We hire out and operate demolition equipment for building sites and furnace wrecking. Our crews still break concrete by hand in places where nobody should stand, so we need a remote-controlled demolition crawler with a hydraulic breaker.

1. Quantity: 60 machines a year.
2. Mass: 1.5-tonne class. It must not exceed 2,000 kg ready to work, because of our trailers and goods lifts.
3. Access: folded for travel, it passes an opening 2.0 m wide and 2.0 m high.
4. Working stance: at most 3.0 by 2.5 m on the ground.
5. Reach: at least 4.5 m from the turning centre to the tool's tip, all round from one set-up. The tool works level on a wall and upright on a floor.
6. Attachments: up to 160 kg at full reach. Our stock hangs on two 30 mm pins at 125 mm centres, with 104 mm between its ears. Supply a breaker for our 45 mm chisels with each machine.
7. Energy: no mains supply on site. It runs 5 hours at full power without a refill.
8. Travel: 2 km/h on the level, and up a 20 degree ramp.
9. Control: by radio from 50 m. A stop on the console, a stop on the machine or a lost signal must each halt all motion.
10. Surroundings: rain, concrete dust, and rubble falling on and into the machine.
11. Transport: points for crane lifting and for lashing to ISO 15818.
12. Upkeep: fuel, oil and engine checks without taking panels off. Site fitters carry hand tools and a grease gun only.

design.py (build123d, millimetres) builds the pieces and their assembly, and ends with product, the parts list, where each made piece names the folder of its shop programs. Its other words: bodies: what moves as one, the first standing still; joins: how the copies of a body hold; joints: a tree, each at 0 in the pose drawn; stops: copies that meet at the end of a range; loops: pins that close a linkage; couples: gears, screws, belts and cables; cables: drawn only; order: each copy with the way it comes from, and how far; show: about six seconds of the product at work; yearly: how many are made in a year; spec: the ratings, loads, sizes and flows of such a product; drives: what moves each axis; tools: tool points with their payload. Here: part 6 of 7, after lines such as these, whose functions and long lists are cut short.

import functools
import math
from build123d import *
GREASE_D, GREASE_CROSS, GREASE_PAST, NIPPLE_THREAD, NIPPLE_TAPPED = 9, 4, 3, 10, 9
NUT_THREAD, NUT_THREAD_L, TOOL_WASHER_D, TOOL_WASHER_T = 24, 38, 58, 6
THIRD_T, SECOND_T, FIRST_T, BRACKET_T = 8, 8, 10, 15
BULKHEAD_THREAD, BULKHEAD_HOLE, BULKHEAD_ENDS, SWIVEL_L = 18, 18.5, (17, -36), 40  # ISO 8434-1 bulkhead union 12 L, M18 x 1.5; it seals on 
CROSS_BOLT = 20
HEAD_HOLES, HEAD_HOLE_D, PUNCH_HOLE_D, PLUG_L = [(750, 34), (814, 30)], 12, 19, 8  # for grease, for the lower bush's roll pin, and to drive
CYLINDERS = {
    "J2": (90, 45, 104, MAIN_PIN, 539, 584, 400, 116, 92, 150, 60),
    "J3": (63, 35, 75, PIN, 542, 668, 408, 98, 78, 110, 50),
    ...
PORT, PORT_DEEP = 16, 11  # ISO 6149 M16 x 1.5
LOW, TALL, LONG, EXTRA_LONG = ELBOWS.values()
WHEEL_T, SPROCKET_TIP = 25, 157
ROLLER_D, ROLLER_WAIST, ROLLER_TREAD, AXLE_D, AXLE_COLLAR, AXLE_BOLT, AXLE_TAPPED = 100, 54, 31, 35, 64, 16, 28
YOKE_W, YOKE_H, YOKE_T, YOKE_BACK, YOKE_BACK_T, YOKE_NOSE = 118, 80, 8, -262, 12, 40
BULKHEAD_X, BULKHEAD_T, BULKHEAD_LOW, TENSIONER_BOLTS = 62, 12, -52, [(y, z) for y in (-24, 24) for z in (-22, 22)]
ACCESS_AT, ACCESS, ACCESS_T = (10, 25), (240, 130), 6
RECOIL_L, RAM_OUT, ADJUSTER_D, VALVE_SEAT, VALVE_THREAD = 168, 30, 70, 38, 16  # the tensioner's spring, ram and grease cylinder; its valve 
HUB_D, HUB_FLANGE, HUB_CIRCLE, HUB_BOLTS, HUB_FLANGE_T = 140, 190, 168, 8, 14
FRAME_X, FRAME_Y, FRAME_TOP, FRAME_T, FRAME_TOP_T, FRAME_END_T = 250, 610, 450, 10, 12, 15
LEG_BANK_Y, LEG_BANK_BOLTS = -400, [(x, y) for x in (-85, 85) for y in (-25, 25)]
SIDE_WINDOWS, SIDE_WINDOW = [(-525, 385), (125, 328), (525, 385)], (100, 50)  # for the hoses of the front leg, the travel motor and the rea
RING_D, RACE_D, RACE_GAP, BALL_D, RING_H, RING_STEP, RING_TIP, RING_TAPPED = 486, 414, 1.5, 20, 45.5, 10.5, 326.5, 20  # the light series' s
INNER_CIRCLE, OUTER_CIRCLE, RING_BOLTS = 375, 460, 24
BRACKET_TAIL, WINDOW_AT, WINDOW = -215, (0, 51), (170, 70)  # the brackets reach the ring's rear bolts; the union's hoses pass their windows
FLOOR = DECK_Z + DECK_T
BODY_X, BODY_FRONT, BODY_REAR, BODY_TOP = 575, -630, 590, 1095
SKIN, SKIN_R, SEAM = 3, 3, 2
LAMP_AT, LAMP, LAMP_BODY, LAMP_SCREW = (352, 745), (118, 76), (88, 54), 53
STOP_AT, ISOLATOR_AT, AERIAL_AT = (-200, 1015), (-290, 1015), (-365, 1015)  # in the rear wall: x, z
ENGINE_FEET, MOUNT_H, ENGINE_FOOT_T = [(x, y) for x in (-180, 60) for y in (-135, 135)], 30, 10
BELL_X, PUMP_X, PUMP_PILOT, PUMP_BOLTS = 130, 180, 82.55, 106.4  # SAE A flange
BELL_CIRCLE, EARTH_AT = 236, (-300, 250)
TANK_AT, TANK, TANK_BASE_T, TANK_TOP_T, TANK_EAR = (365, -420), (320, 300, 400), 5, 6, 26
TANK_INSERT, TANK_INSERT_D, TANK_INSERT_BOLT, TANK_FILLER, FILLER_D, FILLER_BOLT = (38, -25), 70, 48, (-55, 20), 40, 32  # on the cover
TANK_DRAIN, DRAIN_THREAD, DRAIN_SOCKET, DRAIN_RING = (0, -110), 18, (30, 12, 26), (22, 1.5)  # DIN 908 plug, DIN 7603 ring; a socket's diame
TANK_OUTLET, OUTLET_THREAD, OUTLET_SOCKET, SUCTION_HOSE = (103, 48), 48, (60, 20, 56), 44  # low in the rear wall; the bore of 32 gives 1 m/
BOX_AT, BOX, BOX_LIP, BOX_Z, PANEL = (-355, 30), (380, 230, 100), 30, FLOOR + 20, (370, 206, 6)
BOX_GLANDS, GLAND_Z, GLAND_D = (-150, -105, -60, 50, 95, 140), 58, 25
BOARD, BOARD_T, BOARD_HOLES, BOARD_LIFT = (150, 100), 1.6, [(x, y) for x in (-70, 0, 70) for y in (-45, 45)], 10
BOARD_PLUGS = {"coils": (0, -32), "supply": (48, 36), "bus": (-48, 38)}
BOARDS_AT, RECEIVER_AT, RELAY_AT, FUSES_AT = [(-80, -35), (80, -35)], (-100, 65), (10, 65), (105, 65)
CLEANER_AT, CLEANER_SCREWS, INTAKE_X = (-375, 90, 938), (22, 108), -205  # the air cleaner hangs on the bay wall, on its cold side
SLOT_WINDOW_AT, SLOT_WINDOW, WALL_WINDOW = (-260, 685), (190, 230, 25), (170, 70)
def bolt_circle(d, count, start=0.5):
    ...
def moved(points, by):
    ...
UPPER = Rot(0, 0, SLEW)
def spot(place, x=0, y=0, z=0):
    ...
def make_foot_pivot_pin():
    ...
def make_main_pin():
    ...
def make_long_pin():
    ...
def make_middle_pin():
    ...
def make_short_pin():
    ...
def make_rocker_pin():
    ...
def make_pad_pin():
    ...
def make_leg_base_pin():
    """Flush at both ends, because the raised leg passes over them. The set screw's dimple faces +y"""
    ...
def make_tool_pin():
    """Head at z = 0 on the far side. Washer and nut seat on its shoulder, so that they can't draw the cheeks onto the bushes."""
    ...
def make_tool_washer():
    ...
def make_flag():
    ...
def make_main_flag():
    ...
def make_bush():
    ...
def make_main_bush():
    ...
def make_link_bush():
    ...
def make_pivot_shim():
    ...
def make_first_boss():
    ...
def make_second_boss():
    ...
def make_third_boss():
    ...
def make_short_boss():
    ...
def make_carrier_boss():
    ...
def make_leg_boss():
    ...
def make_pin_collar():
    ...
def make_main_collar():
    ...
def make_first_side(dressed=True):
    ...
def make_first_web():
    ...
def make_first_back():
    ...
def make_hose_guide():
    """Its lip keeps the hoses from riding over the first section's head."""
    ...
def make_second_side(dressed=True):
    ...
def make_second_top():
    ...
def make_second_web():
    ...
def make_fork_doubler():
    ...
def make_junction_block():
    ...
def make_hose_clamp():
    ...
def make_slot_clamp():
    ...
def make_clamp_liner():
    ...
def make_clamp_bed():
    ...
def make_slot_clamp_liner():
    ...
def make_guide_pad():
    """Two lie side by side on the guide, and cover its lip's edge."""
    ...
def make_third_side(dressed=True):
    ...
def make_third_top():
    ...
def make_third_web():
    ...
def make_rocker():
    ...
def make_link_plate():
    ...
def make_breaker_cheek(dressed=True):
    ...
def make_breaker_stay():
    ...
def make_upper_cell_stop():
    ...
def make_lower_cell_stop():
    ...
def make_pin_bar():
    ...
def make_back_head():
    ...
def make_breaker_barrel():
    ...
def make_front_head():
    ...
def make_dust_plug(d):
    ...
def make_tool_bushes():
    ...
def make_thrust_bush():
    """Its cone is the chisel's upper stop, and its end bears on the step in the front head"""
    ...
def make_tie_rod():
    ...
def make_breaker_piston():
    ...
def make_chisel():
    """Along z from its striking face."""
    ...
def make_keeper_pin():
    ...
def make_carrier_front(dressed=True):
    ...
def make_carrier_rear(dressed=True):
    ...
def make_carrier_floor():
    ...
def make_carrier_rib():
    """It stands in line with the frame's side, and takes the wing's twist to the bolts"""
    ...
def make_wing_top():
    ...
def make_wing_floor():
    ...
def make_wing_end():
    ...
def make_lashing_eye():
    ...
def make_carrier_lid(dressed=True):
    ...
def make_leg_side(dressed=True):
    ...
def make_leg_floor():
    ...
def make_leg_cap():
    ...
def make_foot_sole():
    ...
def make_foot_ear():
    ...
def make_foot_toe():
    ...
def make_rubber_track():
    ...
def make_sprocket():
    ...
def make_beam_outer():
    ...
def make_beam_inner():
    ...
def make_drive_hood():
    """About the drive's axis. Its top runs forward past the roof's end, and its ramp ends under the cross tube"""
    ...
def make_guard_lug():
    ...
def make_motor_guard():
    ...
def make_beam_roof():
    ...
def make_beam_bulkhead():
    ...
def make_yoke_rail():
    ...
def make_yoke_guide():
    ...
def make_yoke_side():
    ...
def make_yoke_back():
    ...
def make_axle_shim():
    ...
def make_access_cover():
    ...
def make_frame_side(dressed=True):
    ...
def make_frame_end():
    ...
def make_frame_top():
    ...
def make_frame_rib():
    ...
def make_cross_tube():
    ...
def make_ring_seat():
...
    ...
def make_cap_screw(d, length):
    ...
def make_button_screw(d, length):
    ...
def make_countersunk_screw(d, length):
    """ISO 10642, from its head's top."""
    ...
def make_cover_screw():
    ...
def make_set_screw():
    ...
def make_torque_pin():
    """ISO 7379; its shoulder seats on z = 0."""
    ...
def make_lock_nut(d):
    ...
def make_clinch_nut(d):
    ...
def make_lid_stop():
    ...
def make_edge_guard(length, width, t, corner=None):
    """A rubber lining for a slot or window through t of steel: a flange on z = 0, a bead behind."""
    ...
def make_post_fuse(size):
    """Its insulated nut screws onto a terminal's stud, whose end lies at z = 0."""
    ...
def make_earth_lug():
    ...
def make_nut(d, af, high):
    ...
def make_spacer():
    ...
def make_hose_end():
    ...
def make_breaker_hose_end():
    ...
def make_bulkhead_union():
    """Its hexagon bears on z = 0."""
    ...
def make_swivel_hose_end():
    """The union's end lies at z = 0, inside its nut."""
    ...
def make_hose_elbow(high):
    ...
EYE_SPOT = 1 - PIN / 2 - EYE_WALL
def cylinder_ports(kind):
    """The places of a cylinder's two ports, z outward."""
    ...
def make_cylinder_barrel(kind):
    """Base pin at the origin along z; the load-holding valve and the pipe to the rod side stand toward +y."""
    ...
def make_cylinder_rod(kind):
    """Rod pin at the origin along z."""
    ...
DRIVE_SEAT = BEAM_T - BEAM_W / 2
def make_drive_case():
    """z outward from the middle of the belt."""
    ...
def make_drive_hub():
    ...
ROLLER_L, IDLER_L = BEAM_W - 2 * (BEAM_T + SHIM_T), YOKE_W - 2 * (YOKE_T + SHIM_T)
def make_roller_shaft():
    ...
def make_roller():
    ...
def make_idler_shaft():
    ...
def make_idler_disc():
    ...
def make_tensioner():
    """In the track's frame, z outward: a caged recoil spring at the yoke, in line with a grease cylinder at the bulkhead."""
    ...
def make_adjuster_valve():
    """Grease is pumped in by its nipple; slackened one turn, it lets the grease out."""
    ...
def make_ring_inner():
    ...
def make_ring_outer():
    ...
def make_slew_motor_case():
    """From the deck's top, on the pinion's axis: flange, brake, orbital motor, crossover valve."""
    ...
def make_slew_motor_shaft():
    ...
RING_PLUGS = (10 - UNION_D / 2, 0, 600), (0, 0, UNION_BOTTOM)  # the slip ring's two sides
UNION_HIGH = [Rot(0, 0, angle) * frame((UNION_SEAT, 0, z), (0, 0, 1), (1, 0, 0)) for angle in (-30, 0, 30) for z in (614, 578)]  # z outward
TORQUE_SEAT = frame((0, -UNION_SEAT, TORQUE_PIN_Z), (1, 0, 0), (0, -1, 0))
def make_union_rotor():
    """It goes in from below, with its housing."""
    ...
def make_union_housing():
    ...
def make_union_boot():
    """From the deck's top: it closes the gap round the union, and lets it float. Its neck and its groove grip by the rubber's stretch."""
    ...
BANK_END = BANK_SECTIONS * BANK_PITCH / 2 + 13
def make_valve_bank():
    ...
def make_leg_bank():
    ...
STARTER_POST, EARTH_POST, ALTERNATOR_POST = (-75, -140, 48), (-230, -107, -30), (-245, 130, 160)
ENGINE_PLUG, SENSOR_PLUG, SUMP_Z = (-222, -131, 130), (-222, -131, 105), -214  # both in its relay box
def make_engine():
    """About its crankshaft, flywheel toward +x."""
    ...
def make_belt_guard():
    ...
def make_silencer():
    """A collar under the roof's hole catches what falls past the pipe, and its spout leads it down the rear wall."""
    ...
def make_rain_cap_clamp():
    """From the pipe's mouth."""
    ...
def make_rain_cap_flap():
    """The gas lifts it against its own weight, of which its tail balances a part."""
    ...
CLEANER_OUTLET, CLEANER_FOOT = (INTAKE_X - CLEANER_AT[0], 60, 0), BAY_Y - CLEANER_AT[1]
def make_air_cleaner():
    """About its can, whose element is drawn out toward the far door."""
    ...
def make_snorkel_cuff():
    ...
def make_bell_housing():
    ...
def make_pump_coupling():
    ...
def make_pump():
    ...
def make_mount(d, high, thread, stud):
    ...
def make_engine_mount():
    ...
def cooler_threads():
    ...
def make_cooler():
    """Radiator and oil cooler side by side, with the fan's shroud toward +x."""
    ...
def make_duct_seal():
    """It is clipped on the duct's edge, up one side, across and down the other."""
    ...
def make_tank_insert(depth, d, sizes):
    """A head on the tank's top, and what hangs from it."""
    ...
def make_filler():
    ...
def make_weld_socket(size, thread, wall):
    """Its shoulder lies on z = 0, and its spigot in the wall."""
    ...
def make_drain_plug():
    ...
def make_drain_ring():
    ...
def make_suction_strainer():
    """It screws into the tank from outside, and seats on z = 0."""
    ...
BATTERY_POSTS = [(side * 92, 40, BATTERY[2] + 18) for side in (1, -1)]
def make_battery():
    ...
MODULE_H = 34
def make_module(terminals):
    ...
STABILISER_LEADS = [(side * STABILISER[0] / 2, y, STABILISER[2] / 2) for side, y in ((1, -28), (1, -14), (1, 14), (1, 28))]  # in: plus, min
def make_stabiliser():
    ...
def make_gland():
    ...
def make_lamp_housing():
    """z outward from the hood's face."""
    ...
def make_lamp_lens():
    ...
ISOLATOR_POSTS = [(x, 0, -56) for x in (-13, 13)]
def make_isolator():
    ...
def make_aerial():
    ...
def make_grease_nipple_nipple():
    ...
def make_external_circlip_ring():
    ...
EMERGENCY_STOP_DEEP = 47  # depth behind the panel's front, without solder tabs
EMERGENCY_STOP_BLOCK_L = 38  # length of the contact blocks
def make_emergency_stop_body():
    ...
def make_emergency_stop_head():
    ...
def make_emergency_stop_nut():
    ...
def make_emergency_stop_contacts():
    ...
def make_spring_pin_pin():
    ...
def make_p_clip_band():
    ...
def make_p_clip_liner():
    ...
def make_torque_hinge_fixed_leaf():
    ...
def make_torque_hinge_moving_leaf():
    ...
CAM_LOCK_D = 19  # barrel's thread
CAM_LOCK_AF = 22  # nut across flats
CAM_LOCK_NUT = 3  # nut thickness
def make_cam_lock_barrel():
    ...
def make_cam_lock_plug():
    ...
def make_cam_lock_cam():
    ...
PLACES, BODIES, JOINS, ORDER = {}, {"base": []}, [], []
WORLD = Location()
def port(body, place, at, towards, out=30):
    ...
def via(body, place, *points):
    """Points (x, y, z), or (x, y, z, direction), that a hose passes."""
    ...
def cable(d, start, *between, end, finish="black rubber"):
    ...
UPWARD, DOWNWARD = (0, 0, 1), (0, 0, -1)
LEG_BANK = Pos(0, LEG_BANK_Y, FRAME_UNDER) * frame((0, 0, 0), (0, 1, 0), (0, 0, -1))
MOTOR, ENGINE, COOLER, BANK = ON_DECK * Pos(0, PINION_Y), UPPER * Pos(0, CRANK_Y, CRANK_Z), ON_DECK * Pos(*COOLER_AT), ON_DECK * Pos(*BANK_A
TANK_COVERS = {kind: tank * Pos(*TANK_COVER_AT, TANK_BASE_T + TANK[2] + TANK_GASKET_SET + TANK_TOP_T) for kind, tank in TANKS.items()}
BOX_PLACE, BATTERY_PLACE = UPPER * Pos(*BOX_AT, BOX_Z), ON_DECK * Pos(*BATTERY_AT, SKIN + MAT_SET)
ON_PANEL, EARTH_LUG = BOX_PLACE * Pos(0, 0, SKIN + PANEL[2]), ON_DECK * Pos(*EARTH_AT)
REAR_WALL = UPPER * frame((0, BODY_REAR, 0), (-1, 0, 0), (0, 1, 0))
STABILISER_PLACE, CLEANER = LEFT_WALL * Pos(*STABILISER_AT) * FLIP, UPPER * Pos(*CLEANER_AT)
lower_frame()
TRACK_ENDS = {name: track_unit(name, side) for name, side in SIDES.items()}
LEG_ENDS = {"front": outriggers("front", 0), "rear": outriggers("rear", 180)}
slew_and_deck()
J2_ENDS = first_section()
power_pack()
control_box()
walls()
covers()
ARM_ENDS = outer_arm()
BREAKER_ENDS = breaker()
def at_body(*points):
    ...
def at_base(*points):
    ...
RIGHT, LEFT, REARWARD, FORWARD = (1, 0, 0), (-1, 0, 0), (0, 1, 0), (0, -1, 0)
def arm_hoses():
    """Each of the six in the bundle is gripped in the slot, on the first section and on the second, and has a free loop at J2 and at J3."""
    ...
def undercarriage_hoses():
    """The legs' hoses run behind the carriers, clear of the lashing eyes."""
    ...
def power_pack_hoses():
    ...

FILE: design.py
def wiring():
    red, battery, floor = "red plastic", BATTERY_PLACE, ON_PANEL
    plus, minus = (port("upper", battery, at, UPWARD, out) for at, out in zip(BATTERY_POSTS, (POST_FUSE_H, 0)))
    switch = [port("upper", REAR_WALL * Pos(-ISOLATOR_AT[0], ISOLATOR_AT[1]), at, DOWNWARD, 0) for at in ISOLATOR_POSTS]
    starter, earth = port("upper", ENGINE, STARTER_POST, LEFT, POST_FUSE_H), port("upper", ENGINE, EARTH_POST, FORWARD, 0)
    charge = port("upper", battery * Pos(*BATTERY_POSTS[0]), (16, 0, 4), RIGHT, 0)
    cable(10, plus, at_body((-285, -80, 950), (-245, 90, 1035), (-222, 215, 1030), (-290, 340, 1054), (-303, 450, 1035)), end=switch[1], finish=red)
    cable(10, switch[0], at_body((-274, 440, 1038), (-240, 319, 1039), (-149, 250, 990), (-142, 246, 829)), end=starter, finish=red)
    cable(8, port("upper", ENGINE, ALTERNATOR_POST, UPWARD, 0), at_body((-255, 500, 970), (-256, 420, 1031), (-248, 340, 1053), (-208, 215, 1014), (-220, 60, 1005), (-225, -90, 890), (-228, -135, 810)), end=charge, finish=red)
    cable(10, minus, at_body((-440, -70, 828), (-300, 120, 745), (-262, 216, 720)), end=earth)
    cable(10, port("upper", EARTH_LUG, (LUG_L, 0, 5.5), RIGHT, 0), at_body((-218, 233, 600), (-229, 235, 660)), end=earth)

    def terminal(at, x, edge):
        return port("upper", floor, (at[0] + x, at[1] + edge * 26, MODULE_H - 4), UPWARD, 0)

    def plug(board, name):
        return port("upper", floor, (*moved([BOARD_PLUGS[name]], BOARDS_AT[board])[0], BOARD_LIFT + BOARD_T), UPWARD, 0)

    def gland(k, off=0):
        return via("upper", BOX_PLACE, *[(BOX_GLANDS[k] + off, BOX[1] / 2 + y, GLAND_Z, REARWARD) for y in (-12, 30)])

    def in_box(*points):
        return via("upper", BOX_PLACE * Pos(0, 0, PANEL[2] / 2), *points)

    steady = [port("upper", STABILISER_PLACE, at, RIGHT, 0) for at in STABILISER_LEADS]
    cable(6, starter, at_body((-125, 238, 765), (-195, 215, 755), (-180, 140, 820)), end=steady[0], finish=red)
    cable(6, earth, at_body((-232, 215, 735), (-195, 140, 800)), end=steady[1])
    cable(6, terminal(FUSES_AT, -24, 1), in_box((67, 35, 84)), gland(3, -3.5), at_body((-300, 198, 665), (-220, 140, 765)), end=steady[2], finish=red)
    cable(6, terminal(FUSES_AT, 0, 1), in_box((85, 57, 79)), gland(3, 3.5), at_body((-288, 198, 662), (-210, 135, 750)), end=steady[3])
    cable(4, terminal(FUSES_AT, -24, -1), in_box((57, 40, 54)), end=terminal(RELAY_AT, 25, -1), finish=red)
    cable(4, terminal(FUSES_AT, -12, -1), in_box((1, 20, 79)), end=terminal(RECEIVER_AT, 22, -1), finish=red)
    cable(4, terminal(RECEIVER_AT, 7, -1), in_box((-54, 41, 61)), end=terminal(RELAY_AT, -25, -1))
    cable(5, terminal(RELAY_AT, -15, -1), in_box((-18, 20, 62)), end=plug(0, "supply"), finish=red)
    cable(5, terminal(RELAY_AT, 15, -1), in_box((76, 17, 68)), end=plug(1, "supply"), finish=red)
    cable(4, terminal(RECEIVER_AT, -22, -1), in_box((-125, 21, 56)), end=plug(0, "bus"))
    cable(4, terminal(RECEIVER_AT, -7, -1), in_box((-42, 13, 71)), end=plug(1, "bus"))
    ducts = [port("upper", BANK, (x, BANK_END, 75), REARWARD, 0) for x in (-88, 88)]
    cable(11, plug(1, "coils"), in_box((95, -25, 66), (132, 50, 62)), gland(5), at_body((-184, 207, 668), (-143, 160, 702), (-40, 190, 790), (150, 205, 780), (310, 205, 700)), end=ducts[0])
    cable(5, plug(0, "coils"), in_box((-30, -45, 78), (86, 44, 68)), gland(4, 4.5), at_body((-234, 195, 669), (-135, 140, 715), (-40, 185, 805), (180, 215, 790), (440, 235, 665)), end=ducts[1])
    cable(8, plug(0, "coils"), in_box((-35, -41, 63), (81, 46, 55)), gland(4, -2.5), at_body((-251, 201, 667), (-200, 140, 700), (-135, 105, 695), (-115, 45, 630), (-85, 5, 602)), end=port("upper", UPPER, RING_PLUGS[0], LEFT, 0))
    cable(8, port("base", WORLD, RING_PLUGS[1], DOWNWARD, 20), at_base((0, -40, 335), (0, -170, 352)), end=port("base", LEG_BANK, (104, 0, 73), RIGHT, 0))
    cable(8, plug(0, "coils"), in_box((-92, -5, 77), (-57, 60, 62)), gland(2, 2.5), at_body((-387, 205, 670), (-330, 189, 730), (-285, 221, 755), (-235, 233, 815)), end=port("upper", ENGINE, ENGINE_PLUG, FORWARD, 0))
    cable(5, terminal(RECEIVER_AT, 7, 1), in_box((-84, 45, 78)), gland(2, -4.5), at_body((-405, 193, 673), (-325, 182, 740), (-268, 215, 752), (-228, 240, 795)), end=port("upper", ENGINE, SENSOR_PLUG, FORWARD, 0))
    stop = port("upper", REAR_WALL * Pos(-STOP_AT[0], STOP_AT[1]), (5, EMERGENCY_STOP_BLOCK_L / 2 - 3, 8 - EMERGENCY_STOP_DEEP), REARWARD, 0)
    cable(6, terminal(RELAY_AT, -15, 1), in_box((-60, 62, 83)), gland(1, 3.5), at_body((-446, 200, 673), (-386, 197, 850), (-370, 200, 1000), (-290, 180, 1050), (-200, 215, 1048), (-232, 340, 1068), (-232, 490, 1068)), end=stop, finish="yellow plastic")
    cable(5, terminal(RECEIVER_AT, 22, 1), in_box((-95, 41, 71)), gland(1, -3.5), at_body((-456, 200, 670), (-395, 202, 850), (-380, 202, 1000), (-300, 190, 1060), (-215, 215, 1052), (-320, 400, 1060)), end=port("upper", REAR_WALL, (-AERIAL_AT[0], AERIAL_AT[1], -14), DOWNWARD, 0))
    round_box = at_body((-535, 198, 670), (-548, 120, 735), (-548, -250, 745))
    lamps = {side: port("upper", UPPER, (side * (LAMP_AT[0] + LAMP_BODY[0] / 2), BODY_FRONT + 20, LAMP_AT[1]), (side, 0, 0), 0) for side in (1, -1)}
    round_tank = lambda side: at_body((side * 546, -540, 745, FORWARD), (side * 500, -605, 745))
    cable(6, terminal(RECEIVER_AT, -22, 1), in_box((-138, 24, 78)), gland(0, -3.5), round_box, round_tank(-1), end=lamps[-1])
    tops = {kind: port("upper", cover * Pos(*TANK_INSERT), (0, 0, 56), UPWARD, 0) for kind, cover in TANK_COVERS.items()}
    cable(5, terminal(RECEIVER_AT, -7, 1), in_box((-125, 57, 72)), gland(0, 3.5), at_body((-510, 198, 690), (-480, 50, 790), (-420, -200, 960), (-355, -365, 1055)), end=tops["fuel"])
    ducts = [port("upper", BANK, (x, -BANK_END, 75), FORWARD, 0) for x in (-88, 88)]
    cable(6, ducts[1], at_body((546, -262, 670)), round_tank(1), end=lamps[1])
    cable(5, ducts[0], at_body((325, -245, 680), (330, -255, 980), (372, -365, 1055)), end=tops["oil"])


# Oil: tank, strainer, pump (50 l/min, 180 bar), valve bank, cooler, filter, tank. The bank's sections from the front: J3, breaker, J5, J4, J2,
#   left track, right track, leg supply, slew. The breaker's section is limited to 30 l/min and 130 bar. The pump's case drains straight to the tank.
#   The union takes both tracks and the leg supply to the undercarriage. The leg supply opens with any leg valve, so that the pump senses the legs' load.
# Air: the fan draws through the rear vents and along the engine, and pushes through the cooler and its duct out of the far door. The air cleaner,
#   the battery and the control box stand behind the bay wall, in air from slots of their own.
# 12 V: battery (45 Ah), 250 A fuse on its post, isolator, starter post (25 mm2); from there a 40 A fuse, the voltage stabiliser and the fuse block
#   (6 mm2, plus and return). The stabiliser holds both rails at 12 V while the starter pulls its post down, as far as 4.5 V.
#   The alternator (40 A) charges through a 60 A fuse on the battery's post (10 mm2), so that the isolator stops the engine and never parts the two.
#   Minus goes to the engine, and a strap from there to the deck.
# Permanent rail, 5 A and 10 A fuses: radio receiver. Its outputs switch the two work lamps (1.5 A each); its inputs read the fuel sender, the
#   oil tank's switches, the bank's pressure sensor, and the engine's oil pressure and coolant switches. The near lamp and the oil tank are wired
#   through the bank's duct.
# Switched rail, 20 A fuse: stop relay, then both driver boards. The console works either the arm or the tracks and legs, so that 8 coils at most
#   are on at once: 13 A in all. A board feeds each coil on its high side, and regulates the current that comes back; a fault opens its master switch.
# Right board, by the bank's inner duct: J2 to J5, slew, both tracks, and breaker or leg supply. Left board: the four legs through the slip ring,
#   the unloader by the outer duct, and the engine's run relay, its glow or start relay, and its speed actuator. The console starts the engine,
#   with the pump unloaded and only while it has no oil pressure. Both boards take their commands by CAN. Oil pressure lifts the slew and track brakes.
# Stop circuit, two channels in one cable: the button's contacts in series with the receiver's. It drops the switched rail, so that all spools
#   centre, the pump unloads, the brakes close and the engine stops. It is reset at the console.
arm_hoses()
undercarriage_hoses()
power_pack_hoses()
wiring()


S355, S235, C45, ALLOY = "structural steel S355", "mild steel S235", "steel C45", "alloy steel 42CrMo4"
CASE_STEEL, BRONZE, FOAM, NITRILE = "case-hardening steel 16MnCr5", "phosphor bronze", "foam", "rubber NBR"
ORANGE, BLACK, ZINC = "#e2492a paint", "#1d1f1e paint", "zinc steel"
HUB_DRIVE = "two-port, internally drained hydraulic travel motor with planetary gearbox 37:1, brake and counterbalance valve, 900 N m"
TRACK_ROLLER = "track roller 100 mm for 250 mm rubber track, oil-filled for life, with floating face seals, hardened shell, shaft tapped M16"
IDLER = "track idler 276 mm for 250 mm rubber track, oil-filled for life, with floating face seals, hardened rim, shaft tapped M16"
SLEWING_RING = "four-point ball slewing ring 486 x 56, raceway 414, internal gear module 5, 67 teeth, sealed, with centring diameters on both rings"
SLEW_MOTOR = "orbital hydraulic motor 315 cm3, 1 1/4 inch shaft with 14 splines, with spring brake and crossover valve, 550 N m, 640 peak"
UNION = "hydraulic rotary union, 6 passages, with 12-way slip ring"
ENGINE_NAME = "three-cylinder water-cooled diesel power unit 18.4 kW at 3000 rpm, pusher fan, belt guard, lagged and drained silencer with rain collar, 12 V starter, 40 A alternator, relays for run, glow and start, speed actuator"
RAIN_CAP = "counterweighted exhaust rain cap for a 56 mm pipe, with its clamp"
AIR_CLEANER = "dry air cleaner 120 mm with dust valve, mounting band, outlet elbow, and inlet bell with foam cuff"
CELL = "hydraulic breaker cell (percussion cylinder, piston and valve) for a 45 mm tool, 20 to 30 l/min, 700 to 1200 blows a minute"
GLAND = "cable gland M25 x 1.5 with lock nut"
BULKHEAD_UNION = "bulkhead union ISO 8434-1, 12 L, M18 x 1.5, with lock nut, 315 bar"
HOSE_CLIP = "rubber-lined retaining clamp DIN 3016-1, 25 x 15, long tab for M6"
WORK_LAMP = "flush LED work lamp 12 V 18 W"
STOP_BUTTON = "emergency stop button 22 mm, 40 mm head, twist release, 2 NC"
ISOLATOR = "battery isolator switch 12 V 250 A"
AERIAL = "puck aerial 433 MHz with M16 stud"
TORQUE_HINGE = "torque hinge 60 x 60, left, 4 N m, for M6"
CAM_LOCK = "cam lock 19 x 16, straight cam 35, quarter turn, keyed alike"


def made(folder, material, finish, **more):
    return {"folder": folder, "material": material, "finish": finish, **more}


def unit(name, finish, grams, threads=(), material="steel"):
    return {"bought": name, "material": material, "finish": finish, "grams": grams, **({"threads": threads} if threads else {})}


def tapped(d, pitch, start, end):
    return {"male": False, "d": d, "pitch": pitch, "from": start, "to": end}


def threaded(d, pitch, start, end):
    return tapped(d, pitch, start, end) | {"male": True}


def ram_name(kind):
    return f"hydraulic cylinder {CYLINDERS[kind][0]}/{CYLINDERS[kind][1]}, stroke {CYLINDERS[kind][6]}, bushed cross tubes, load-holding valve, 210 bar"


def axle_threads(length):
    return [tapped(AXLE_BOLT, 2, (0, 0, side * length / 2), (0, 0, side * (length / 2 - AXLE_TAPPED))) for side in (-1, 1)]


def copies(piece, shape):
    return [place * shape for place in PLACES[piece]]


if __name__ == "__main__":
    assembly = Compound(children=[
        *copies("Frame top", make_frame_top()),  # Frame top
        *copies("Frame side", make_frame_side()),  # Frame side
        *copies("Frame end", make_frame_end()),  # Frame end
        *copies("Frame rib", make_frame_rib()),  # Frame rib
        *copies("Cross tube", make_cross_tube()),  # Cross tube
        *copies("Ring seat", make_ring_seat()),  # Ring seat
        *copies("Belly plate", make_belly_plate()),  # Belly plate
        *copies("Belly tab", make_cover_tab()),  # Belly tab
        *copies("Beam inner", make_beam_inner()),  # Beam inner
        *copies("Beam outer", make_beam_outer()),  # Beam outer
        *copies("Beam roof", make_beam_roof()),  # Beam roof
        *copies("Beam bulkhead", make_beam_bulkhead()),  # Beam bulkhead
        *copies("Drive hood", make_drive_hood()),  # Drive hood
        *copies("Guard lug", make_guard_lug()),  # Guard lug
        *copies("Motor guard", make_motor_guard()),  # Motor guard
        *copies("Yoke rail", make_yoke_rail()),  # Yoke rail
        *copies("Yoke guide", make_yoke_guide()),  # Yoke guide
        *copies("Yoke side", make_yoke_side()),  # Yoke side
        *copies("Yoke back", make_yoke_back()),  # Yoke back
        *copies("Access cover", make_access_cover()),  # Access cover
        *copies("Sprocket", make_sprocket()),  # Sprocket
        *copies("Carrier rear", make_carrier_rear()),  # Carrier rear
        *copies("Carrier front", make_carrier_front()),  # Carrier front
        *copies("Carrier floor", make_carrier_floor()),  # Carrier floor
        *copies("Carrier rib", make_carrier_rib()),  # Carrier rib
        *copies("Wing top", make_wing_top()),  # Wing top
        *copies("Wing floor", make_wing_floor()),  # Wing floor
        *copies("Wing end", make_wing_end()),  # Wing end
        *copies("Lashing eye", make_lashing_eye()),  # Lashing eye
        *copies("Carrier boss", make_carrier_boss()),  # Carrier boss
        *copies("Carrier lid", make_carrier_lid()),  # Carrier lid
        *copies("Leg side", make_leg_side()),  # Leg side
        *copies("Leg floor", make_leg_floor()),  # Leg floor
        *copies("Leg cap", make_leg_cap()),  # Leg cap
        *copies("Leg boss", make_leg_boss()),  # Leg boss
        *copies("Foot sole", make_foot_sole()),  # Foot sole
        *copies("Foot ear", make_foot_ear()),  # Foot ear
        *copies("Foot toe", make_foot_toe()),  # Foot toe
        *copies("Deck", make_deck()),  # Deck
        *copies("Deck seat", make_deck_seat()),  # Deck seat
        *copies("Arm bracket", make_arm_bracket()),  # Arm bracket
        *copies("Torque plate", make_torque_plate()),  # Torque plate
        *copies("Deck tab", make_cover_tab()),  # Deck tab
        *copies("Door tab", make_cover_tab()),  # Door tab
        *copies("Slew pinion", make_slew_pinion()),  # Slew pinion
        *copies("Pinion washer", make_pinion_washer()),  # Pinion washer
        *copies("Axle shim", make_axle_shim()),  # Axle shim
        *copies("Counterweight", make_counterweight()),  # Counterweight
        *copies("Tank base", make_tank_base()),  # Tank base
        *copies("Tank wall", make_tank_wall()),  # Tank wall
        *copies("Outlet wall", make_outlet_wall()),  # Outlet wall
        *copies("Tank top", make_tank_top()),  # Tank top
        *copies("Tank cover", make_tank_cover()),  # Tank cover
        *copies("Tank gasket", make_tank_gasket()),  # Tank gasket
        *copies("Sump guard", make_sump_guard()),  # Sump guard
        *copies("Duct side", make_duct_side()),  # Duct side
        *copies("Duct top", make_duct_top()),  # Duct top
        *copies("Fan guard", make_fan_guard()),  # Fan guard

        *copies("Battery strap", make_battery_strap()),  # Battery strap
        *copies("Battery mat", make_battery_mat()),  # Battery mat
        *copies("Battery tray", make_battery_tray()),  # Battery tray
        *copies("Hose clamp", make_hose_clamp()),  # Hose clamp
        *copies("Hose strap", make_hose_clamp()),  # Hose strap
        *copies("Hose guide", make_hose_guide()),  # Hose guide
        *copies("Slot clamp", make_slot_clamp()),  # Slot clamp
        *copies("Clamp liner", make_clamp_liner()),  # Clamp liner
        *copies("Clamp bed", make_clamp_bed()),  # Clamp bed
        *copies("Slot clamp liner", make_slot_clamp_liner()),  # Slot clamp liner
        *copies("Guide pad", make_guide_pad()),  # Guide pad
        *copies("Box panel", make_box_panel()),  # Box panel
        *copies("Box tray", make_box_tray()),  # Box tray
        *copies("Box end", make_box_end()),  # Box end
        *copies("Box lid", make_box_lid()),  # Box lid
        *copies("Box gasket", make_box_gasket()),  # Box gasket
        *copies("Valve driver board", make_driver_board()),  # Valve driver board
        *copies("Hood", make_hood()),  # Hood
        *copies("Right side frame", make_right_side_frame()),  # Right side frame
        *copies("Left side frame", make_left_side_frame()),  # Left side frame
        *copies("Slot cheek", make_slot_cheek()),  # Slot cheek
        *copies("Slot back", make_slot_back()),  # Slot back
        *copies("Slot guard", make_slot_guard()),  # Slot guard
        *copies("Right slot wall", make_right_slot_wall()),  # Right slot wall
        *copies("Left slot wall", make_left_slot_wall()),  # Left slot wall
        *copies("Back slot wall", make_back_slot_wall()),  # Back slot wall
        *copies("Bay wall", make_bay_wall()),  # Bay wall
        *copies("Side door", make_side_door()),  # Side door
        *copies("Vented door", make_vented_door()),  # Vented door
        *copies("Door hook", make_door_hook()),  # Door hook
        *copies("Engine hatch", make_engine_hatch()),  # Engine hatch
        *copies("Filler hatch", make_filler_hatch()),  # Filler hatch
        *copies("Hinge pad", make_hinge_pad()),  # Hinge pad
        *copies("Latch keeper", make_latch_keeper()),  # Latch keeper
        *copies("First side", make_first_side()),  # First side
        *copies("First web", make_first_web()),  # First web
        *copies("First back", make_first_back()),  # First back
        *copies("First boss", make_first_boss()),  # First boss
        *copies("Second side", make_second_side()),  # Second side
        *copies("Second web", make_second_web()),  # Second web
        *copies("Second top", make_second_top()),  # Second top
        *copies("Second boss", make_second_boss()),  # Second boss
        *copies("Fork doubler", make_fork_doubler()),  # Fork doubler
        *copies("Junction block", make_junction_block()),  # Junction block
        *copies("Third side", make_third_side()),  # Third side
        *copies("Third web", make_third_web()),  # Third web
        *copies("Third top", make_third_top()),  # Third top
        *copies("Third boss", make_third_boss()),  # Third boss
        *copies("Short boss", make_short_boss()),  # Short boss
        *copies("Pin collar", make_pin_collar()),  # Pin collar
        *copies("Main collar", make_main_collar()),  # Main collar
        *copies("Black collar", make_pin_collar()),  # Black collar
        *copies("Bracket collar", make_main_collar()),  # Bracket collar
        *copies("Rocker", make_rocker()),  # Rocker
        *copies("Link plate", make_link_plate()),  # Link plate
        *copies("Breaker cheek", make_breaker_cheek()),  # Breaker cheek
        *copies("Breaker stay", make_breaker_stay()),  # Breaker stay
        *copies("Upper cell stop", make_upper_cell_stop()),  # Upper cell stop
        *copies("Lower cell stop", make_lower_cell_stop()),  # Lower cell stop
        *copies("Pin bar", make_pin_bar()),  # Pin bar
        *copies("Flag", make_flag()),  # Flag
        *copies("Main flag", make_main_flag()),  # Main flag
        *copies("Black flag", make_flag()),  # Black flag
        *copies("Foot pivot pin", make_foot_pivot_pin()),  # Foot pivot pin
        *copies("Main pin", make_main_pin()),  # Main pin
        *copies("Long pin", make_long_pin()),  # Long pin
        *copies("Middle pin", make_middle_pin()),  # Middle pin
        *copies("Short pin", make_short_pin()),  # Short pin
        *copies("Rocker pin", make_rocker_pin()),  # Rocker pin
        *copies("Black long pin", make_long_pin()),  # Black long pin
        *copies("Pad pin", make_pad_pin()),  # Pad pin
        *copies("Leg base pin", make_leg_base_pin()),  # Leg base pin
        *copies("Tool pin", make_tool_pin()),  # Tool pin
        *copies("Tool washer", make_tool_washer()),  # Tool washer
        *copies("Bush", make_bush()),  # Bush
        *copies("Main bush", make_main_bush()),  # Main bush
        *copies("Pivot shim", make_pivot_shim()),  # Pivot shim
        *copies("Link bush", make_link_bush()),  # Link bush
        *copies("Chisel", make_chisel()),  # Chisel
        *copies("Keeper pin", make_keeper_pin()),  # Keeper pin
        *copies("J2 cylinder barrel", make_cylinder_barrel("J2")),  # J2 cylinder barrel
        *copies("J2 cylinder rod", make_cylinder_rod("J2")),  # J2 cylinder rod
        *copies("J3 cylinder barrel", make_cylinder_barrel("J3")),  # J3 cylinder barrel
        *copies("J3 cylinder rod", make_cylinder_rod("J3")),  # J3 cylinder rod
        *copies("J4 cylinder barrel", make_cylinder_barrel("J4")),  # J4 cylinder barrel
        *copies("J4 cylinder rod", make_cylinder_rod("J4")),  # J4 cylinder rod
        *copies("J5 cylinder barrel", make_cylinder_barrel("J5")),  # J5 cylinder barrel
        *copies("J5 cylinder rod", make_cylinder_rod("J5")),  # J5 cylinder rod
        *copies("Leg cylinder barrel", make_cylinder_barrel("Leg")),  # Leg cylinder barrel
        *copies("Leg cylinder rod", make_cylinder_rod("Leg")),  # Leg cylinder rod
        *copies("Rubber track", make_rubber_track()),  # Rubber track
        *copies("Travel drive case", make_drive_case()),  # Travel drive case
        *copies("Travel drive hub", make_drive_hub()),  # Travel drive hub
        *copies("Tensioner", make_tensioner()),  # Tensioner
        *copies("Adjuster valve", make_adjuster_valve()),  # Adjuster valve
        *copies("Roller", make_roller()),  # Roller
        *copies("Roller shaft", make_roller_shaft()),  # Roller shaft
        *copies("Idler disc", make_idler_disc()),  # Idler disc
        *copies("Idler shaft", make_idler_shaft()),  # Idler shaft
        *copies("Slewing ring inner race", make_ring_inner()),  # Slewing ring inner race
        *copies("Slewing ring outer race", make_ring_outer()),  # Slewing ring outer race
        *copies("Slew motor case", make_slew_motor_case()),  # Slew motor case
        *copies("Slew motor shaft", make_slew_motor_shaft()),  # Slew motor shaft
        *copies("Rotary union rotor", make_union_rotor()),  # Rotary union rotor
        *copies("Rotary union housing", make_union_housing()),  # Rotary union housing
        *copies("Union boot", make_union_boot()),  # Union boot
        *copies("Torque pin", make_torque_pin()),  # Torque pin
        *copies("Valve bank", make_valve_bank()),  # Valve bank
        *copies("Leg valve bank", make_leg_bank()),  # Leg valve bank
        *copies("Diesel engine", make_engine()),  # Diesel engine
        *copies("Belt guard", make_belt_guard()),  # Belt guard
        *copies("Silencer", make_silencer()),  # Silencer
        *copies("Rain cap clamp", make_rain_cap_clamp()),  # Rain cap clamp
        *copies("Rain cap flap", make_rain_cap_flap()),  # Rain cap flap
        *copies("Air cleaner", make_air_cleaner()),  # Air cleaner
        *copies("Snorkel cuff", make_snorkel_cuff()),  # Snorkel cuff
        *copies("Pump coupling", make_pump_coupling()),  # Pump coupling
        *copies("Bell housing", make_bell_housing()),  # Bell housing
        *copies("Piston pump", make_pump()),  # Piston pump
        *copies("Engine mount", make_engine_mount()),  # Engine mount
        *copies("Box mount", make_mount(20, BOX_Z - FLOOR, 6, 18)),  # Box mount
        *copies("Cooler", make_cooler()),  # Cooler
        *copies("Duct seal", make_duct_seal()),  # Duct seal
        *copies("Return filter", make_tank_insert(330, 62, (20, 28))),  # Return filter
        *copies("Fuel pick-up", make_tank_insert(390, 24, (14, 14))),  # Fuel pick-up
        *copies("Filler breather", make_filler()),  # Filler breather
        *copies("Drain socket", make_weld_socket(DRAIN_SOCKET, DRAIN_THREAD, TANK_BASE_T)),  # Drain socket
        *copies("Drain plug", make_drain_plug()),  # Drain plug
        *copies("Drain ring", make_drain_ring()),  # Drain ring
        *copies("Outlet socket", make_weld_socket(OUTLET_SOCKET, OUTLET_THREAD, SKIN)),  # Outlet socket
        *copies("Suction strainer", make_suction_strainer()),  # Suction strainer
        *copies("Battery", make_battery()),  # Battery
        *copies("Main fuse", make_post_fuse(32)),  # Main fuse
        *copies("Feed fuse", make_post_fuse(22)),  # Feed fuse
        *copies("Earth lug", make_earth_lug()),  # Earth lug
        *copies("Window guard", make_edge_guard(*WINDOW, BRACKET_T)),  # Window guard
        *copies("Wall guard", make_edge_guard(*WALL_WINDOW, SKIN)),  # Wall guard
        *copies("Slot window guard", make_edge_guard(*SLOT_WINDOW[:2], SKIN, SLOT_WINDOW[2])),  # Slot window guard
        *copies("Side guard", make_edge_guard(*SIDE_WINDOW, FRAME_T)),  # Side guard
        *copies("Hose clip band", make_p_clip_band()),  # Hose clip band
        *copies("Hose clip liner", make_p_clip_liner()),  # Hose clip liner
        *copies("Radio receiver", make_module(4)),  # Radio receiver
        *copies("Stop relay", make_module(6)),  # Stop relay
        *copies("Fuse block", make_module(5)),  # Fuse block
        *copies("Voltage stabiliser", make_stabiliser()),  # Voltage stabiliser
        *copies("Cable gland", make_gland()),  # Cable gland
        *copies("Gland nut", make_nut(GLAND_D, 30, 5)),  # Gland nut
        *copies("Board spacer", make_spacer()),  # Board spacer
        *copies("Work lamp housing", make_lamp_housing()),  # Work lamp housing
        *copies("Work lamp lens", make_lamp_lens()),  # Work lamp lens
        *copies("Stop button body", make_emergency_stop_body()),  # Stop button body
        *copies("Stop button head", make_emergency_stop_head()),  # Stop button head
        *copies("Stop button nut", make_emergency_stop_nut()),  # Stop button nut
        *copies("Stop button contacts", make_emergency_stop_contacts()),  # Stop button contacts
        *copies("Battery isolator", make_isolator()),  # Battery isolator
        *copies("Isolator nut", make_nut(22, 27, 6)),  # Isolator nut
        *copies("Aerial", make_aerial()),  # Aerial
        *copies("Aerial nut", make_nut(16, 22, 5)),  # Aerial nut
        *copies("Hinge fixed leaf", make_torque_hinge_fixed_leaf()),  # Hinge fixed leaf
        *copies("Hinge moving leaf", make_torque_hinge_moving_leaf()),  # Hinge moving leaf
        *copies("Latch barrel", make_cam_lock_barrel()),  # Latch barrel
        *copies("Latch plug", make_cam_lock_plug()),  # Latch plug
        *copies("Latch cam", make_cam_lock_cam()),  # Latch cam
        *copies("Latch nut", make_nut(CAM_LOCK_D, CAM_LOCK_AF, CAM_LOCK_NUT)),  # Latch nut
        *copies("Back head", make_back_head()),  # Back head
        *copies("Breaker barrel", make_breaker_barrel()),  # Breaker barrel
        *copies("Front head", make_front_head()),  # Front head
        *copies("Thrust bush", make_thrust_bush()),  # Thrust bush
        *copies("Tool bush", make_tool_bushes()),  # Tool bush
        *copies("Tie rod", make_tie_rod()),  # Tie rod
        *copies("Breaker piston", make_breaker_piston()),  # Breaker piston
        *copies("Keeper plug", make_dust_plug(PUNCH_HOLE_D)),  # Keeper plug
        *copies("Head plug", make_dust_plug(HEAD_HOLE_D)),  # Head plug
        *copies("Hose end", make_hose_end()),  # Hose end
        *copies("Bulkhead union", make_bulkhead_union()),  # Bulkhead union
        *copies("Bulkhead nut", make_nut(BULKHEAD_THREAD, 24, 6)),  # Bulkhead nut
        *copies("Swivel hose end", make_swivel_hose_end()),  # Swivel hose end
        *copies("Hose elbow", make_hose_elbow(LOW)),  # Hose elbow
        *copies("Tall hose elbow", make_hose_elbow(TALL)),  # Tall hose elbow
        *copies("Long hose elbow", make_hose_elbow(LONG)),  # Long hose elbow
        *copies("Extra long hose elbow", make_hose_elbow(EXTRA_LONG)),  # Extra long hose elbow
        *copies("Breaker hose end", make_breaker_hose_end()),  # Breaker hose end
        *copies("Grease nipple", make_grease_nipple_nipple()),  # Grease nipple
        *copies("Circlip", make_external_circlip_ring()),  # Circlip
        *copies("Flag screw", make_hex_bolt(8, 16)),  # Flag screw
        *copies("Main flag screw", make_hex_bolt(10, 20)),  # Main flag screw
        *copies("Black bolt M16x30", make_hex_bolt(16, 30)),  # Black bolt M16x30
        *copies("Black bolt M10x16", make_hex_bolt(10, 16)),  # Black bolt M10x16
        *copies("Black bolt M8x16", make_hex_bolt(8, 16)),  # Black bolt M8x16
        *copies("Black bolt M8x12", make_hex_bolt(8, 12)),  # Black bolt M8x12
        *copies("Bolt M10x25", make_hex_bolt(10, 25)),  # Bolt M10x25
        *copies("Bolt M16x55", make_hex_bolt(16, 55)),  # Bolt M16x55
        *copies("Cross bolt", make_hex_bolt(20, 160)),  # Cross bolt
        *copies("Cap screw M3x6", make_cap_screw(3, 6)),  # Cap screw M3x6
        *copies("Cap screw M4x8", make_cap_screw(4, 8)),  # Cap screw M4x8
        *copies("Cap screw M6x12", make_cap_screw(6, 12)),  # Cap screw M6x12
        *copies("Cap screw M6x16", make_cap_screw(6, 16)),  # Cap screw M6x16
        *copies("Cap screw M8x20", make_cap_screw(8, 20)),  # Cap screw M8x20
        *copies("Cap screw M10x16", make_cap_screw(10, 16)),  # Cap screw M10x16
        *copies("Cap screw M10x20", make_cap_screw(10, 20)),  # Cap screw M10x20
        *copies("Cap screw M10x25", make_cap_screw(10, 25)),  # Cap screw M10x25
        *copies("Cap screw M10x35", make_cap_screw(10, 35)),  # Cap screw M10x35
        *copies("Cap screw M12x30", make_cap_screw(12, 30)),  # Cap screw M12x30
        *copies("Cap screw M12x40", make_cap_screw(12, 40)),  # Cap screw M12x40
        *copies("Cap screw M12x70", make_cap_screw(12, 70)),  # Cap screw M12x70
        *copies("Cap screw M12x90", make_cap_screw(12, 90)),  # Cap screw M12x90
        *copies("Cover screw", make_cover_screw()),  # Cover screw
        *copies("Door screw", make_cover_screw()),  # Door screw
        *copies("Hatch screw", make_countersunk_screw(6, 20)),  # Hatch screw
        *copies("Lamp screw", make_button_screw(4, 10)),  # Lamp screw
        *copies("Set screw", make_set_screw()),  # Set screw
        *copies("Lock nut M6", make_lock_nut(6)),  # Lock nut M6
        *copies("Lock nut M10", make_lock_nut(10)),  # Lock nut M10
        *copies("Lock nut M16", make_lock_nut(16)),  # Lock nut M16
        *copies("Lock nut M20", make_lock_nut(20)),  # Lock nut M20
        *copies("Clinch nut M4", make_clinch_nut(4)),  # Clinch nut M4
        *copies("Clinch nut M6", make_clinch_nut(6)),  # Clinch nut M6
        *copies("Lid stop", make_lid_stop()),  # Lid stop
        *copies("Cross nut", make_lock_nut(CROSS_BOLT)),  # Cross nut
        *copies("Tool nut", make_lock_nut(NUT_THREAD)),  # Tool nut
        *copies("Stop pin", make_spring_pin_pin()),  # Stop pin
    ])

product = {
    "name": "Remote-controlled demolition crawler",
    "yearly": 60,
    "pieces": {
        "Frame top": made("frame_top", S355, BLACK),
        "Frame side": made("frame_side", S355, BLACK),
        "Frame end": made("frame_end", S355, BLACK),
        "Frame rib": made("frame_rib", S355, BLACK),
        "Cross tube": made("cross_tube", S355, BLACK),
        "Ring seat": made("ring_seat", S355, BLACK),
        "Belly plate": made("belly_plate", S355, BLACK),
        "Belly tab": made("cover_tab", S235, BLACK),
        "Beam inner": made("beam_inner", S355, BLACK),
        "Beam outer": made("beam_outer", S355, BLACK),
        "Beam roof": made("beam_roof", S355, BLACK),
        "Beam bulkhead": made("beam_bulkhead", S355, BLACK),
        "Drive hood": made("drive_hood", S355, BLACK),
        "Guard lug": made("guard_lug", S355, BLACK),
        "Motor guard": made("motor_guard", S355, BLACK),
        "Yoke rail": made("yoke_rail", S355, BLACK),
        "Yoke guide": made("yoke_guide", S355, BLACK),
        "Yoke side": made("yoke_side", S355, BLACK),
        "Yoke back": made("yoke_back", S355, BLACK),
        "Access cover": made("access_cover", S355, BLACK),
        "Sprocket": made("sprocket", C45, BLACK),
        "Carrier rear": made("carrier_rear", S355, BLACK),
        "Carrier front": made("carrier_front", S355, BLACK),
        "Carrier floor": made("carrier_floor", S355, BLACK),
        "Carrier rib": made("carrier_rib", S355, BLACK),
        "Wing top": made("wing_top", S355, BLACK),
        "Wing floor": made("wing_floor", S355, BLACK),
        "Wing end": made("wing_end", S355, BLACK),
        "Lashing eye": made("lashing_eye", S355, BLACK),
        "Carrier boss": made("carrier_boss", S355, BLACK),
        "Carrier lid": made("carrier_lid", S355, BLACK),
        "Leg side": made("leg_side", S355, BLACK),
        "Leg floor": made("leg_floor", S355, BLACK),
        "Leg cap": made("leg_cap", S355, BLACK),
        "Leg boss": made("leg_boss", S355, BLACK),
        "Foot sole": made("foot_sole", S355, BLACK),
        "Foot ear": made("foot_ear", S355, BLACK),
        "Foot toe": made("foot_toe", S355, BLACK),
        "Deck": made("deck", S355, BLACK),
        "Deck seat": made("deck_seat", S355, BLACK),
        "Arm bracket": made("arm_bracket", S355, BLACK),
        "Torque plate": made("torque_plate", S355, BLACK),
        "Deck tab": made("cover_tab", S235, BLACK),
        "Door tab": made("cover_tab", S235, ORANGE),
        "Slew pinion": made("slew_pinion", CASE_STEEL, "blackened steel"),
        "Pinion washer": made("pinion_washer", S355, ZINC),
        "Axle shim": made("axle_shim", S235, ZINC),
        "Counterweight": made("counterweight", S235, BLACK),
        "Tank base": made("tank_base", S235, BLACK),
        "Tank wall": made("tank_wall", S235, BLACK),
        "Outlet wall": made("outlet_wall", S235, BLACK),
        "Tank top": made("tank_top", S235, BLACK),
        "Tank cover": made("tank_cover", S235, BLACK),
        "Tank gasket": made("tank_gasket", NITRILE, "black rubber"),
        "Sump guard": made("sump_guard", S355, BLACK),
        "Duct side": made("duct_side", S235, BLACK),
        "Duct top": made("duct_top", S235, BLACK),
        "Fan guard": made("fan_guard", S235, BLACK),
        "Battery strap": made("battery_strap", S235, BLACK),
        "Battery mat": made("battery_mat", FOAM, "black rubber"),
        "Battery tray": made("battery_tray", S235, BLACK),
        "Hose clamp": made("hose_clamp", S235, BLACK),
        "Hose strap": made("hose_clamp", S235, BLACK),
        "Hose guide": made("hose_guide", S355, BLACK),
        "Slot clamp": made("slot_clamp", S235, BLACK),
        "Clamp liner": made("clamp_liner", NITRILE, "black rubber"),
        "Clamp bed": made("clamp_bed", NITRILE, "black rubber"),
        "Slot clamp liner": made("slot_clamp_liner", NITRILE, "black rubber"),
        "Guide pad": made("guide_pad", NITRILE, "black rubber"),
        "Box panel": made("box_panel", S235, ZINC),
        "Box tray": made("box_tray", S235, BLACK),
        "Box end": made("box_end", S235, BLACK),
        "Box lid": made("box_lid", S235, BLACK),
        "Box gasket": made("box_gasket", FOAM, "black rubber"),
        "Valve driver board": made("driver_board", "FR4", "green"),
        "Hood": made("hood", S235, ORANGE),
        "Right side frame": made("right_side_frame", S235, ORANGE),
        "Left side frame": made("left_side_frame", S235, ORANGE),
        "Slot cheek": made("slot_cheek", S235, ORANGE),
        "Slot back": made("slot_back", S235, ORANGE),
        "Slot guard": made("slot_guard", NITRILE, "black rubber"),
        "Right slot wall": made("right_slot_wall", S235, BLACK),
        "Left slot wall": made("left_slot_wall", S235, BLACK),
        "Back slot wall": made("back_slot_wall", S235, BLACK),
        "Bay wall": made("bay_wall", S235, BLACK),
        "Side door": made("side_door", S235, ORANGE),
        "Vented door": made("vented_door", S235, ORANGE),
        "Door hook": made("door_hook", S235, ORANGE),
        "Engine hatch": made("engine_hatch", S235, ORANGE),
        "Filler hatch": made("filler_hatch", S235, ORANGE),
        "Hinge pad": made("hinge_pad", S235, ORANGE),
        "Latch keeper": made("latch_keeper", S235, ORANGE),
        "First side": made("first_side", S355, ORANGE),
        "First web": made("first_web", S355, ORANGE),
        "First back": made("first_back", S355, ORANGE),
        "First boss": made("first_boss", S355, ORANGE),
        "Second side": made("second_side", S355, ORANGE),
        "Second web": made("second_web", S355, ORANGE),
        "Second top": made("second_top", S355, ORANGE),
        "Second boss": made("second_boss", S355, ORANGE),
        "Fork doubler": made("fork_doubler", S355, ORANGE),
        "Junction block": made("junction_block", S355, ORANGE),
        "Third side": made("third_side", S355, ORANGE),
        "Third web": made("third_web", S355, ORANGE),
        "Third top": made("third_top", S355, ORANGE),
        "Third boss": made("third_boss", S355, ORANGE),
        "Short boss": made("short_boss", S355, ORANGE),
        "Pin collar": made("pin_collar", S355, ORANGE),
        "Main collar": made("main_collar", S355, ORANGE),
        "Black collar": made("pin_collar", S355, BLACK),
        "Bracket collar": made("main_collar", S355, BLACK),
        "Rocker": made("rocker", S355, ORANGE),
        "Link plate": made("link_plate", S355, ORANGE),
        "Breaker cheek": made("breaker_cheek", S355, ORANGE),
        "Breaker stay": made("breaker_stay", S355, ORANGE),
        "Upper cell stop": made("upper_cell_stop", S355, ORANGE),
        "Lower cell stop": made("lower_cell_stop", S355, ORANGE),
        "Pin bar": made("pin_bar", S355, ORANGE),
        "Flag": made("flag", S355, ORANGE),
        "Main flag": made("main_flag", S355, ORANGE),
        "Black flag": made("flag", S355, BLACK),
        "Foot pivot pin": made("foot_pivot_pin", ALLOY, ORANGE),
        "Main pin": made("main_pin", ALLOY, ORANGE),
        "Long pin": made("long_pin", ALLOY, ORANGE),
        "Middle pin": made("middle_pin", ALLOY, ORANGE),
        "Short pin": made("short_pin", ALLOY, ORANGE),
        "Rocker pin": made("rocker_pin", ALLOY, ORANGE),
        "Black long pin": made("long_pin", ALLOY, BLACK),
        "Pad pin": made("pad_pin", ALLOY, BLACK),
        "Leg base pin": made("leg_base_pin", ALLOY, "blackened steel"),
        "Tool pin": made("tool_pin", ALLOY, "blackened steel"),
        "Tool washer": made("tool_washer", S355, "#55504a paint"),
        "Bush": made("bush", BRONZE, "bronze"),
        "Main bush": made("main_bush", BRONZE, "bronze"),
        "Pivot shim": made("pivot_shim", S235, ZINC),
        "Link bush": made("link_bush", BRONZE, "bronze"),
        "Chisel": made("chisel", ALLOY, "blackened steel"),
        "Keeper pin": made("keeper_pin", ALLOY, "blackened steel"),
        "J2 cylinder barrel": unit(ram_name("J2"), BLACK, 17000, [tapped(PORT, 1.5, spot(p), spot(p, 0, 0, -PORT_DEEP - 1)) for p in cylinder_ports("J2")]),
        "J2 cylinder rod": unit(ram_name("J2"), "chrome", 8500),
        "J3 cylinder barrel": unit(ram_name("J3"), BLACK, 8500, [tapped(PORT, 1.5, spot(p), spot(p, 0, 0, -PORT_DEEP - 1)) for p in cylinder_ports("J3")]),
        "J3 cylinder rod": unit(ram_name("J3"), "chrome", 5200),
        "J4 cylinder barrel": unit(ram_name("J4"), BLACK, 8500, [tapped(PORT, 1.5, spot(p), spot(p, 0, 0, -PORT_DEEP - 1)) for p in cylinder_ports("J4")]),
        "J4 cylinder rod": unit(ram_name("J4"), "chrome", 4800),
        "J5 cylinder barrel": unit(ram_name("J5"), BLACK, 6000, [tapped(PORT, 1.5, spot(p), spot(p, 0, 0, -PORT_DEEP - 1)) for p in cylinder_ports("J5")]),
        "J5 cylinder rod": unit(ram_name("J5"), "chrome", 3400),
        "Leg cylinder barrel": unit(ram_name("Leg"), BLACK, 8300, [tapped(PORT, 1.5, spot(p), spot(p, 0, 0, -PORT_DEEP - 1)) for p in cylinder_ports("Leg")] + [tapped(NIPPLE_THREAD, 1, (EYE_SPOT, 0, 0), (EYE_SPOT + 8, 0, 0))]),
        "Leg cylinder rod": unit(ram_name("Leg"), "chrome", 4700),
        "Rubber track": unit("rubber track belt 250 x 52.5 x 50, steel cords and cores", "black rubber", 42000, material="rubber"),
        "Travel drive case": unit(HUB_DRIVE, BLACK, 10000, [tapped(10, 1.5, (*p, DRIVE_SEAT), (*p, DRIVE_SEAT + HUB_FLANGE_T)) for p in bolt_circle(HUB_CIRCLE, HUB_BOLTS)]),
        "Travel drive hub": unit(HUB_DRIVE, BLACK, 10000, [tapped(10, 1.5, (*p, -WHEEL_T / 2), (*p, -WHEEL_T / 2 - HUB_FLANGE_T)) for p in bolt_circle(HUB_CIRCLE, HUB_BOLTS)]),
        "Tensioner": unit("track tensioner, grease cylinder with caged recoil spring, preloaded to 16 kN", BLACK, 10000, [tapped(10, 1.5, (YOKE_BACK, *p), (YOKE_BACK + 14, *p)) for p in TENSIONER_BOLTS] + [threaded(20, 2.5, (BULKHEAD_X, 0, 0), (BULKHEAD_X + BULKHEAD_T + 24, 0, 0)), tapped(VALVE_THREAD, 1.5, (ACCESS_AT[0], 0, VALVE_SEAT), (ACCESS_AT[0], 0, VALVE_SEAT - 16))]),
        "Adjuster valve": unit("track adjuster fill and bleed valve M16 x 1.5 with grease nipple", "zinc steel", 65, [threaded(VALVE_THREAD, 1.5, (0, 0, 0), (0, 0, -14))]),
        "Roller": unit(TRACK_ROLLER, BLACK, 4000),
        "Roller shaft": unit(TRACK_ROLLER, BLACK, 1500, axle_threads(ROLLER_L)),
        "Idler disc": unit(IDLER, BLACK, 10500),
        "Idler shaft": unit(IDLER, BLACK, 1000, axle_threads(IDLER_L)),
        "Slewing ring inner race": unit(SLEWING_RING, "blackened steel", 15000, [tapped(12, 1.75, (*p, 0), (*p, RING_TAPPED)) for p in bolt_circle(INNER_CIRCLE, RING_BOLTS, 0)]),
        "Slewing ring outer race": unit(SLEWING_RING, BLACK, 16000),
        "Slew motor case": unit(SLEW_MOTOR, "dark grey paint", 14500, material="cast iron"),
        "Slew motor shaft": unit(SLEW_MOTOR, "steel", 1200, [tapped(8, 1.25, (0, 0, PINION_Z - FLOOR + 1), (0, 0, PINION_Z - FLOOR + 21))]),
        "Rotary union rotor": unit(UNION, "dark grey paint", 7000),
        "Rotary union housing": unit(UNION, "dark grey paint", 9000, [tapped(PORT, 1.5, spot(p), spot(p, z=-PORT_DEEP - 1)) for p in UNION_HIGH] + [tapped(12, 1.75, spot(TORQUE_SEAT), spot(TORQUE_SEAT, z=-22))], material="cast iron"),
        "Union boot": unit("rubber boot for a 110 mm body in a 124 mm hole", "black rubber", 45, material=NITRILE),
        "Torque pin": unit("shoulder screw ISO 7379, 16 x 40, M12", "blackened steel", 108, [threaded(12, 1.75, (0, 0, -4), (0, 0, -18))]),
        "Valve bank": unit("load-sensing proportional valve bank, 9 sections, 60 l/min, 210 bar, coils 12 V 1.5 A, with main and port reliefs, unloader and pressure sensor", "dark grey paint", 29000, material="cast iron"),
        "Leg valve bank": unit("closed-centre solenoid valve bank, 4 sections, 25 l/min, 210 bar, coils 12 V 1.5 A", "dark grey paint", 12000, [tapped(10, 1.5, (y, x, 0), (y, x, 18)) for x, y in LEG_BANK_BOLTS], material="cast iron"),
        "Diesel engine": unit(ENGINE_NAME, "#3c5a78 paint", 87000, [tapped(10, 1.5, (BELL_X, *p), (BELL_X - 18, *p)) for p in bolt_circle(BELL_CIRCLE, 4)] + [threaded(STUD, 1.25, spot(Pos(*STARTER_POST), STUD_L), STARTER_POST)], material="cast iron"),
        "Belt guard": unit(ENGINE_NAME, BLACK, 650),
        "Silencer": unit(ENGINE_NAME, "blackened steel", 4000),
        "Rain cap clamp": unit(RAIN_CAP, ZINC, 110),
        "Rain cap flap": unit(RAIN_CAP, ZINC, 55),
        "Air cleaner": unit(AIR_CLEANER, "black plastic", 1400, [tapped(6, 1, (x, CLEANER_FOOT, 0), (x, CLEANER_FOOT - 14, 0)) for x in CLEANER_SCREWS], material="PP"),
        "Snorkel cuff": unit(AIR_CLEANER, "black rubber", 5, material=FOAM),
        "Pump coupling": unit(ENGINE_NAME, "black plastic", 700, material="PA6-GF30"),
        "Bell housing": unit("flywheel bell housing for an SAE A pump", "aluminium", 1800, [tapped(10, 1.5, (PUMP_X, y, 0), (PUMP_X - 16, y, 0)) for y in (-PUMP_BOLTS / 2, PUMP_BOLTS / 2)], material="aluminium"),
        "Piston pump": unit("load-sensing axial piston pump 18 cm3, SAE A, 50 l/min at 180 bar", "dark grey paint", 12500, material="cast iron"),
        "Engine mount": unit("captive bell engine mount 120 x 60 x 30, M10 stud, 40 kg, with overload and rebound snubbers at 4 mm", ZINC, 260, [threaded(10, 1.5, (0, 0, MOUNT_H), (0, 0, MOUNT_H + 28))]),
        "Box mount": unit("rubber buffer mount 20 x 20 M6, two studs 18 mm", "black rubber", 23, [threaded(6, 1, (0, 0, 0), (0, 0, -18)), threaded(6, 1, (0, 0, BOX_Z - FLOOR), (0, 0, BOX_Z - FLOOR + 18))]),
        "Cooler": unit("combined radiator and oil cooler with shroud and drain cock, 350 x 490", BLACK, 13000, [tapped(6, 1, *ends) for ends in cooler_threads()], material="aluminium"),
        "Duct seal": unit("sponge EPDM edge seal on a clip carrier for 3 mm sheet, 1.33 m", "black rubber", 90, material=FOAM),

        "Return filter": unit("in-tank return filter 10 micron, 80 l/min, with gasket, drain port, and level, temperature and blockage switches", "aluminium", 1900, material="aluminium"),
        "Fuel pick-up": unit("fuel pick-up and return with gasket, strainer and level sender", "aluminium", 600, material="aluminium"),
        "Filler breather": unit("flanged filler breather with gasket, strainer and dipstick, 40 mm", "zinc steel", 220),
        "Drain socket": unit("weld-in socket M18 x 1.5 with machined sealing face", BLACK, 53, [tapped(DRAIN_THREAD, 1.5, (0, 0, DRAIN_SOCKET[1]), (0, 0, -TANK_BASE_T))]),
        "Drain plug": unit("screw plug DIN 908 M18 x 1.5", "zinc steel", 32, [threaded(DRAIN_THREAD, 1.5, (0, 0, 0), (0, 0, -12))]),
        "Drain ring": unit("copper sealing ring DIN 7603 A 18 x 22 x 1.5", "copper", 2, material="copper"),
        "Outlet socket": unit("weld-in socket M48 x 2 with machined sealing face", BLACK, 175, [tapped(OUTLET_THREAD, 2, (0, 0, OUTLET_SOCKET[1]), (0, 0, -SKIN))]),
        "Suction strainer": unit("tank-mounted suction strainer 125 micron, 80 l/min, M48 x 2 with sealing ring, barb for a 32 mm hose", "zinc steel", 650, [threaded(OUTLET_THREAD, 2, (0, 0, 0), (0, 0, -18))]),
        "Battery": unit("AGM lead-acid starter battery 12 V 45 Ah, M8 studs", "black plastic", 12500, [threaded(STUD, 1.25, spot(Pos(*BATTERY_POSTS[0]), z=-STUD_L), BATTERY_POSTS[0])], material="PP"),
        "Main fuse": unit("battery terminal fuse holder M8 with cover, two branches, fuses 250 A and 60 A", "red plastic", 110, [tapped(STUD, 1.25, (0, 0, -STUD_L), (0, 0, 1))], material="PA6"),
        "Feed fuse": unit("terminal fuse holder M8 with cover, through terminal and a 40 A fused branch", "red plastic", 45, [tapped(STUD, 1.25, (0, 0, -STUD_L), (0, 0, 1))], material="PA6"),
        "Earth lug": unit("cable lug 25 mm2, M10", "tinned copper", 15, material="copper"),
        "Window guard": unit("rubber edge guard for a 170 x 70 slot in 15 mm plate", "black rubber", 35, material="rubber"),
        "Wall guard": unit("rubber edge guard for a 170 x 70 slot in 3 mm sheet", "black rubber", 18, material="rubber"),
        "Slot window guard": unit("rubber edge guard for a 190 x 230 window in 3 mm sheet", "black rubber", 33, material="rubber"),
        "Side guard": unit("rubber edge guard for a 100 x 50 slot in 10 mm plate", "black rubber", 16, material="rubber"),
        "Hose clip band": unit(HOSE_CLIP, "zinc steel", 15),
        "Hose clip liner": unit(HOSE_CLIP, "black rubber", 4, material="rubber"),
        "Radio receiver": unit("radio control receiver 12 V 2 W, CAN, 100 m, with two stop contacts", "yellow plastic", 180, material="PC"),
        "Stop relay": unit("two-channel safety relay 12 V, contacts 20 A, manual reset", "red plastic", 200, material="PA6"),
        "Fuse block": unit("blade fuse block 12 V, fuses 20, 10 and 5 A, with return bar", "black plastic", 120, material="PA6"),
        "Voltage stabiliser": unit("buck-boost voltage stabiliser, 4.5 to 16 V in, 12 V 25 A out, IP67", "aluminium", 550, material="aluminium"),
        "Cable gland": unit(GLAND, "black plastic", 16, [threaded(GLAND_D, 1.5, (0, 0, 0), (0, 0, -10))], material="PA6"),
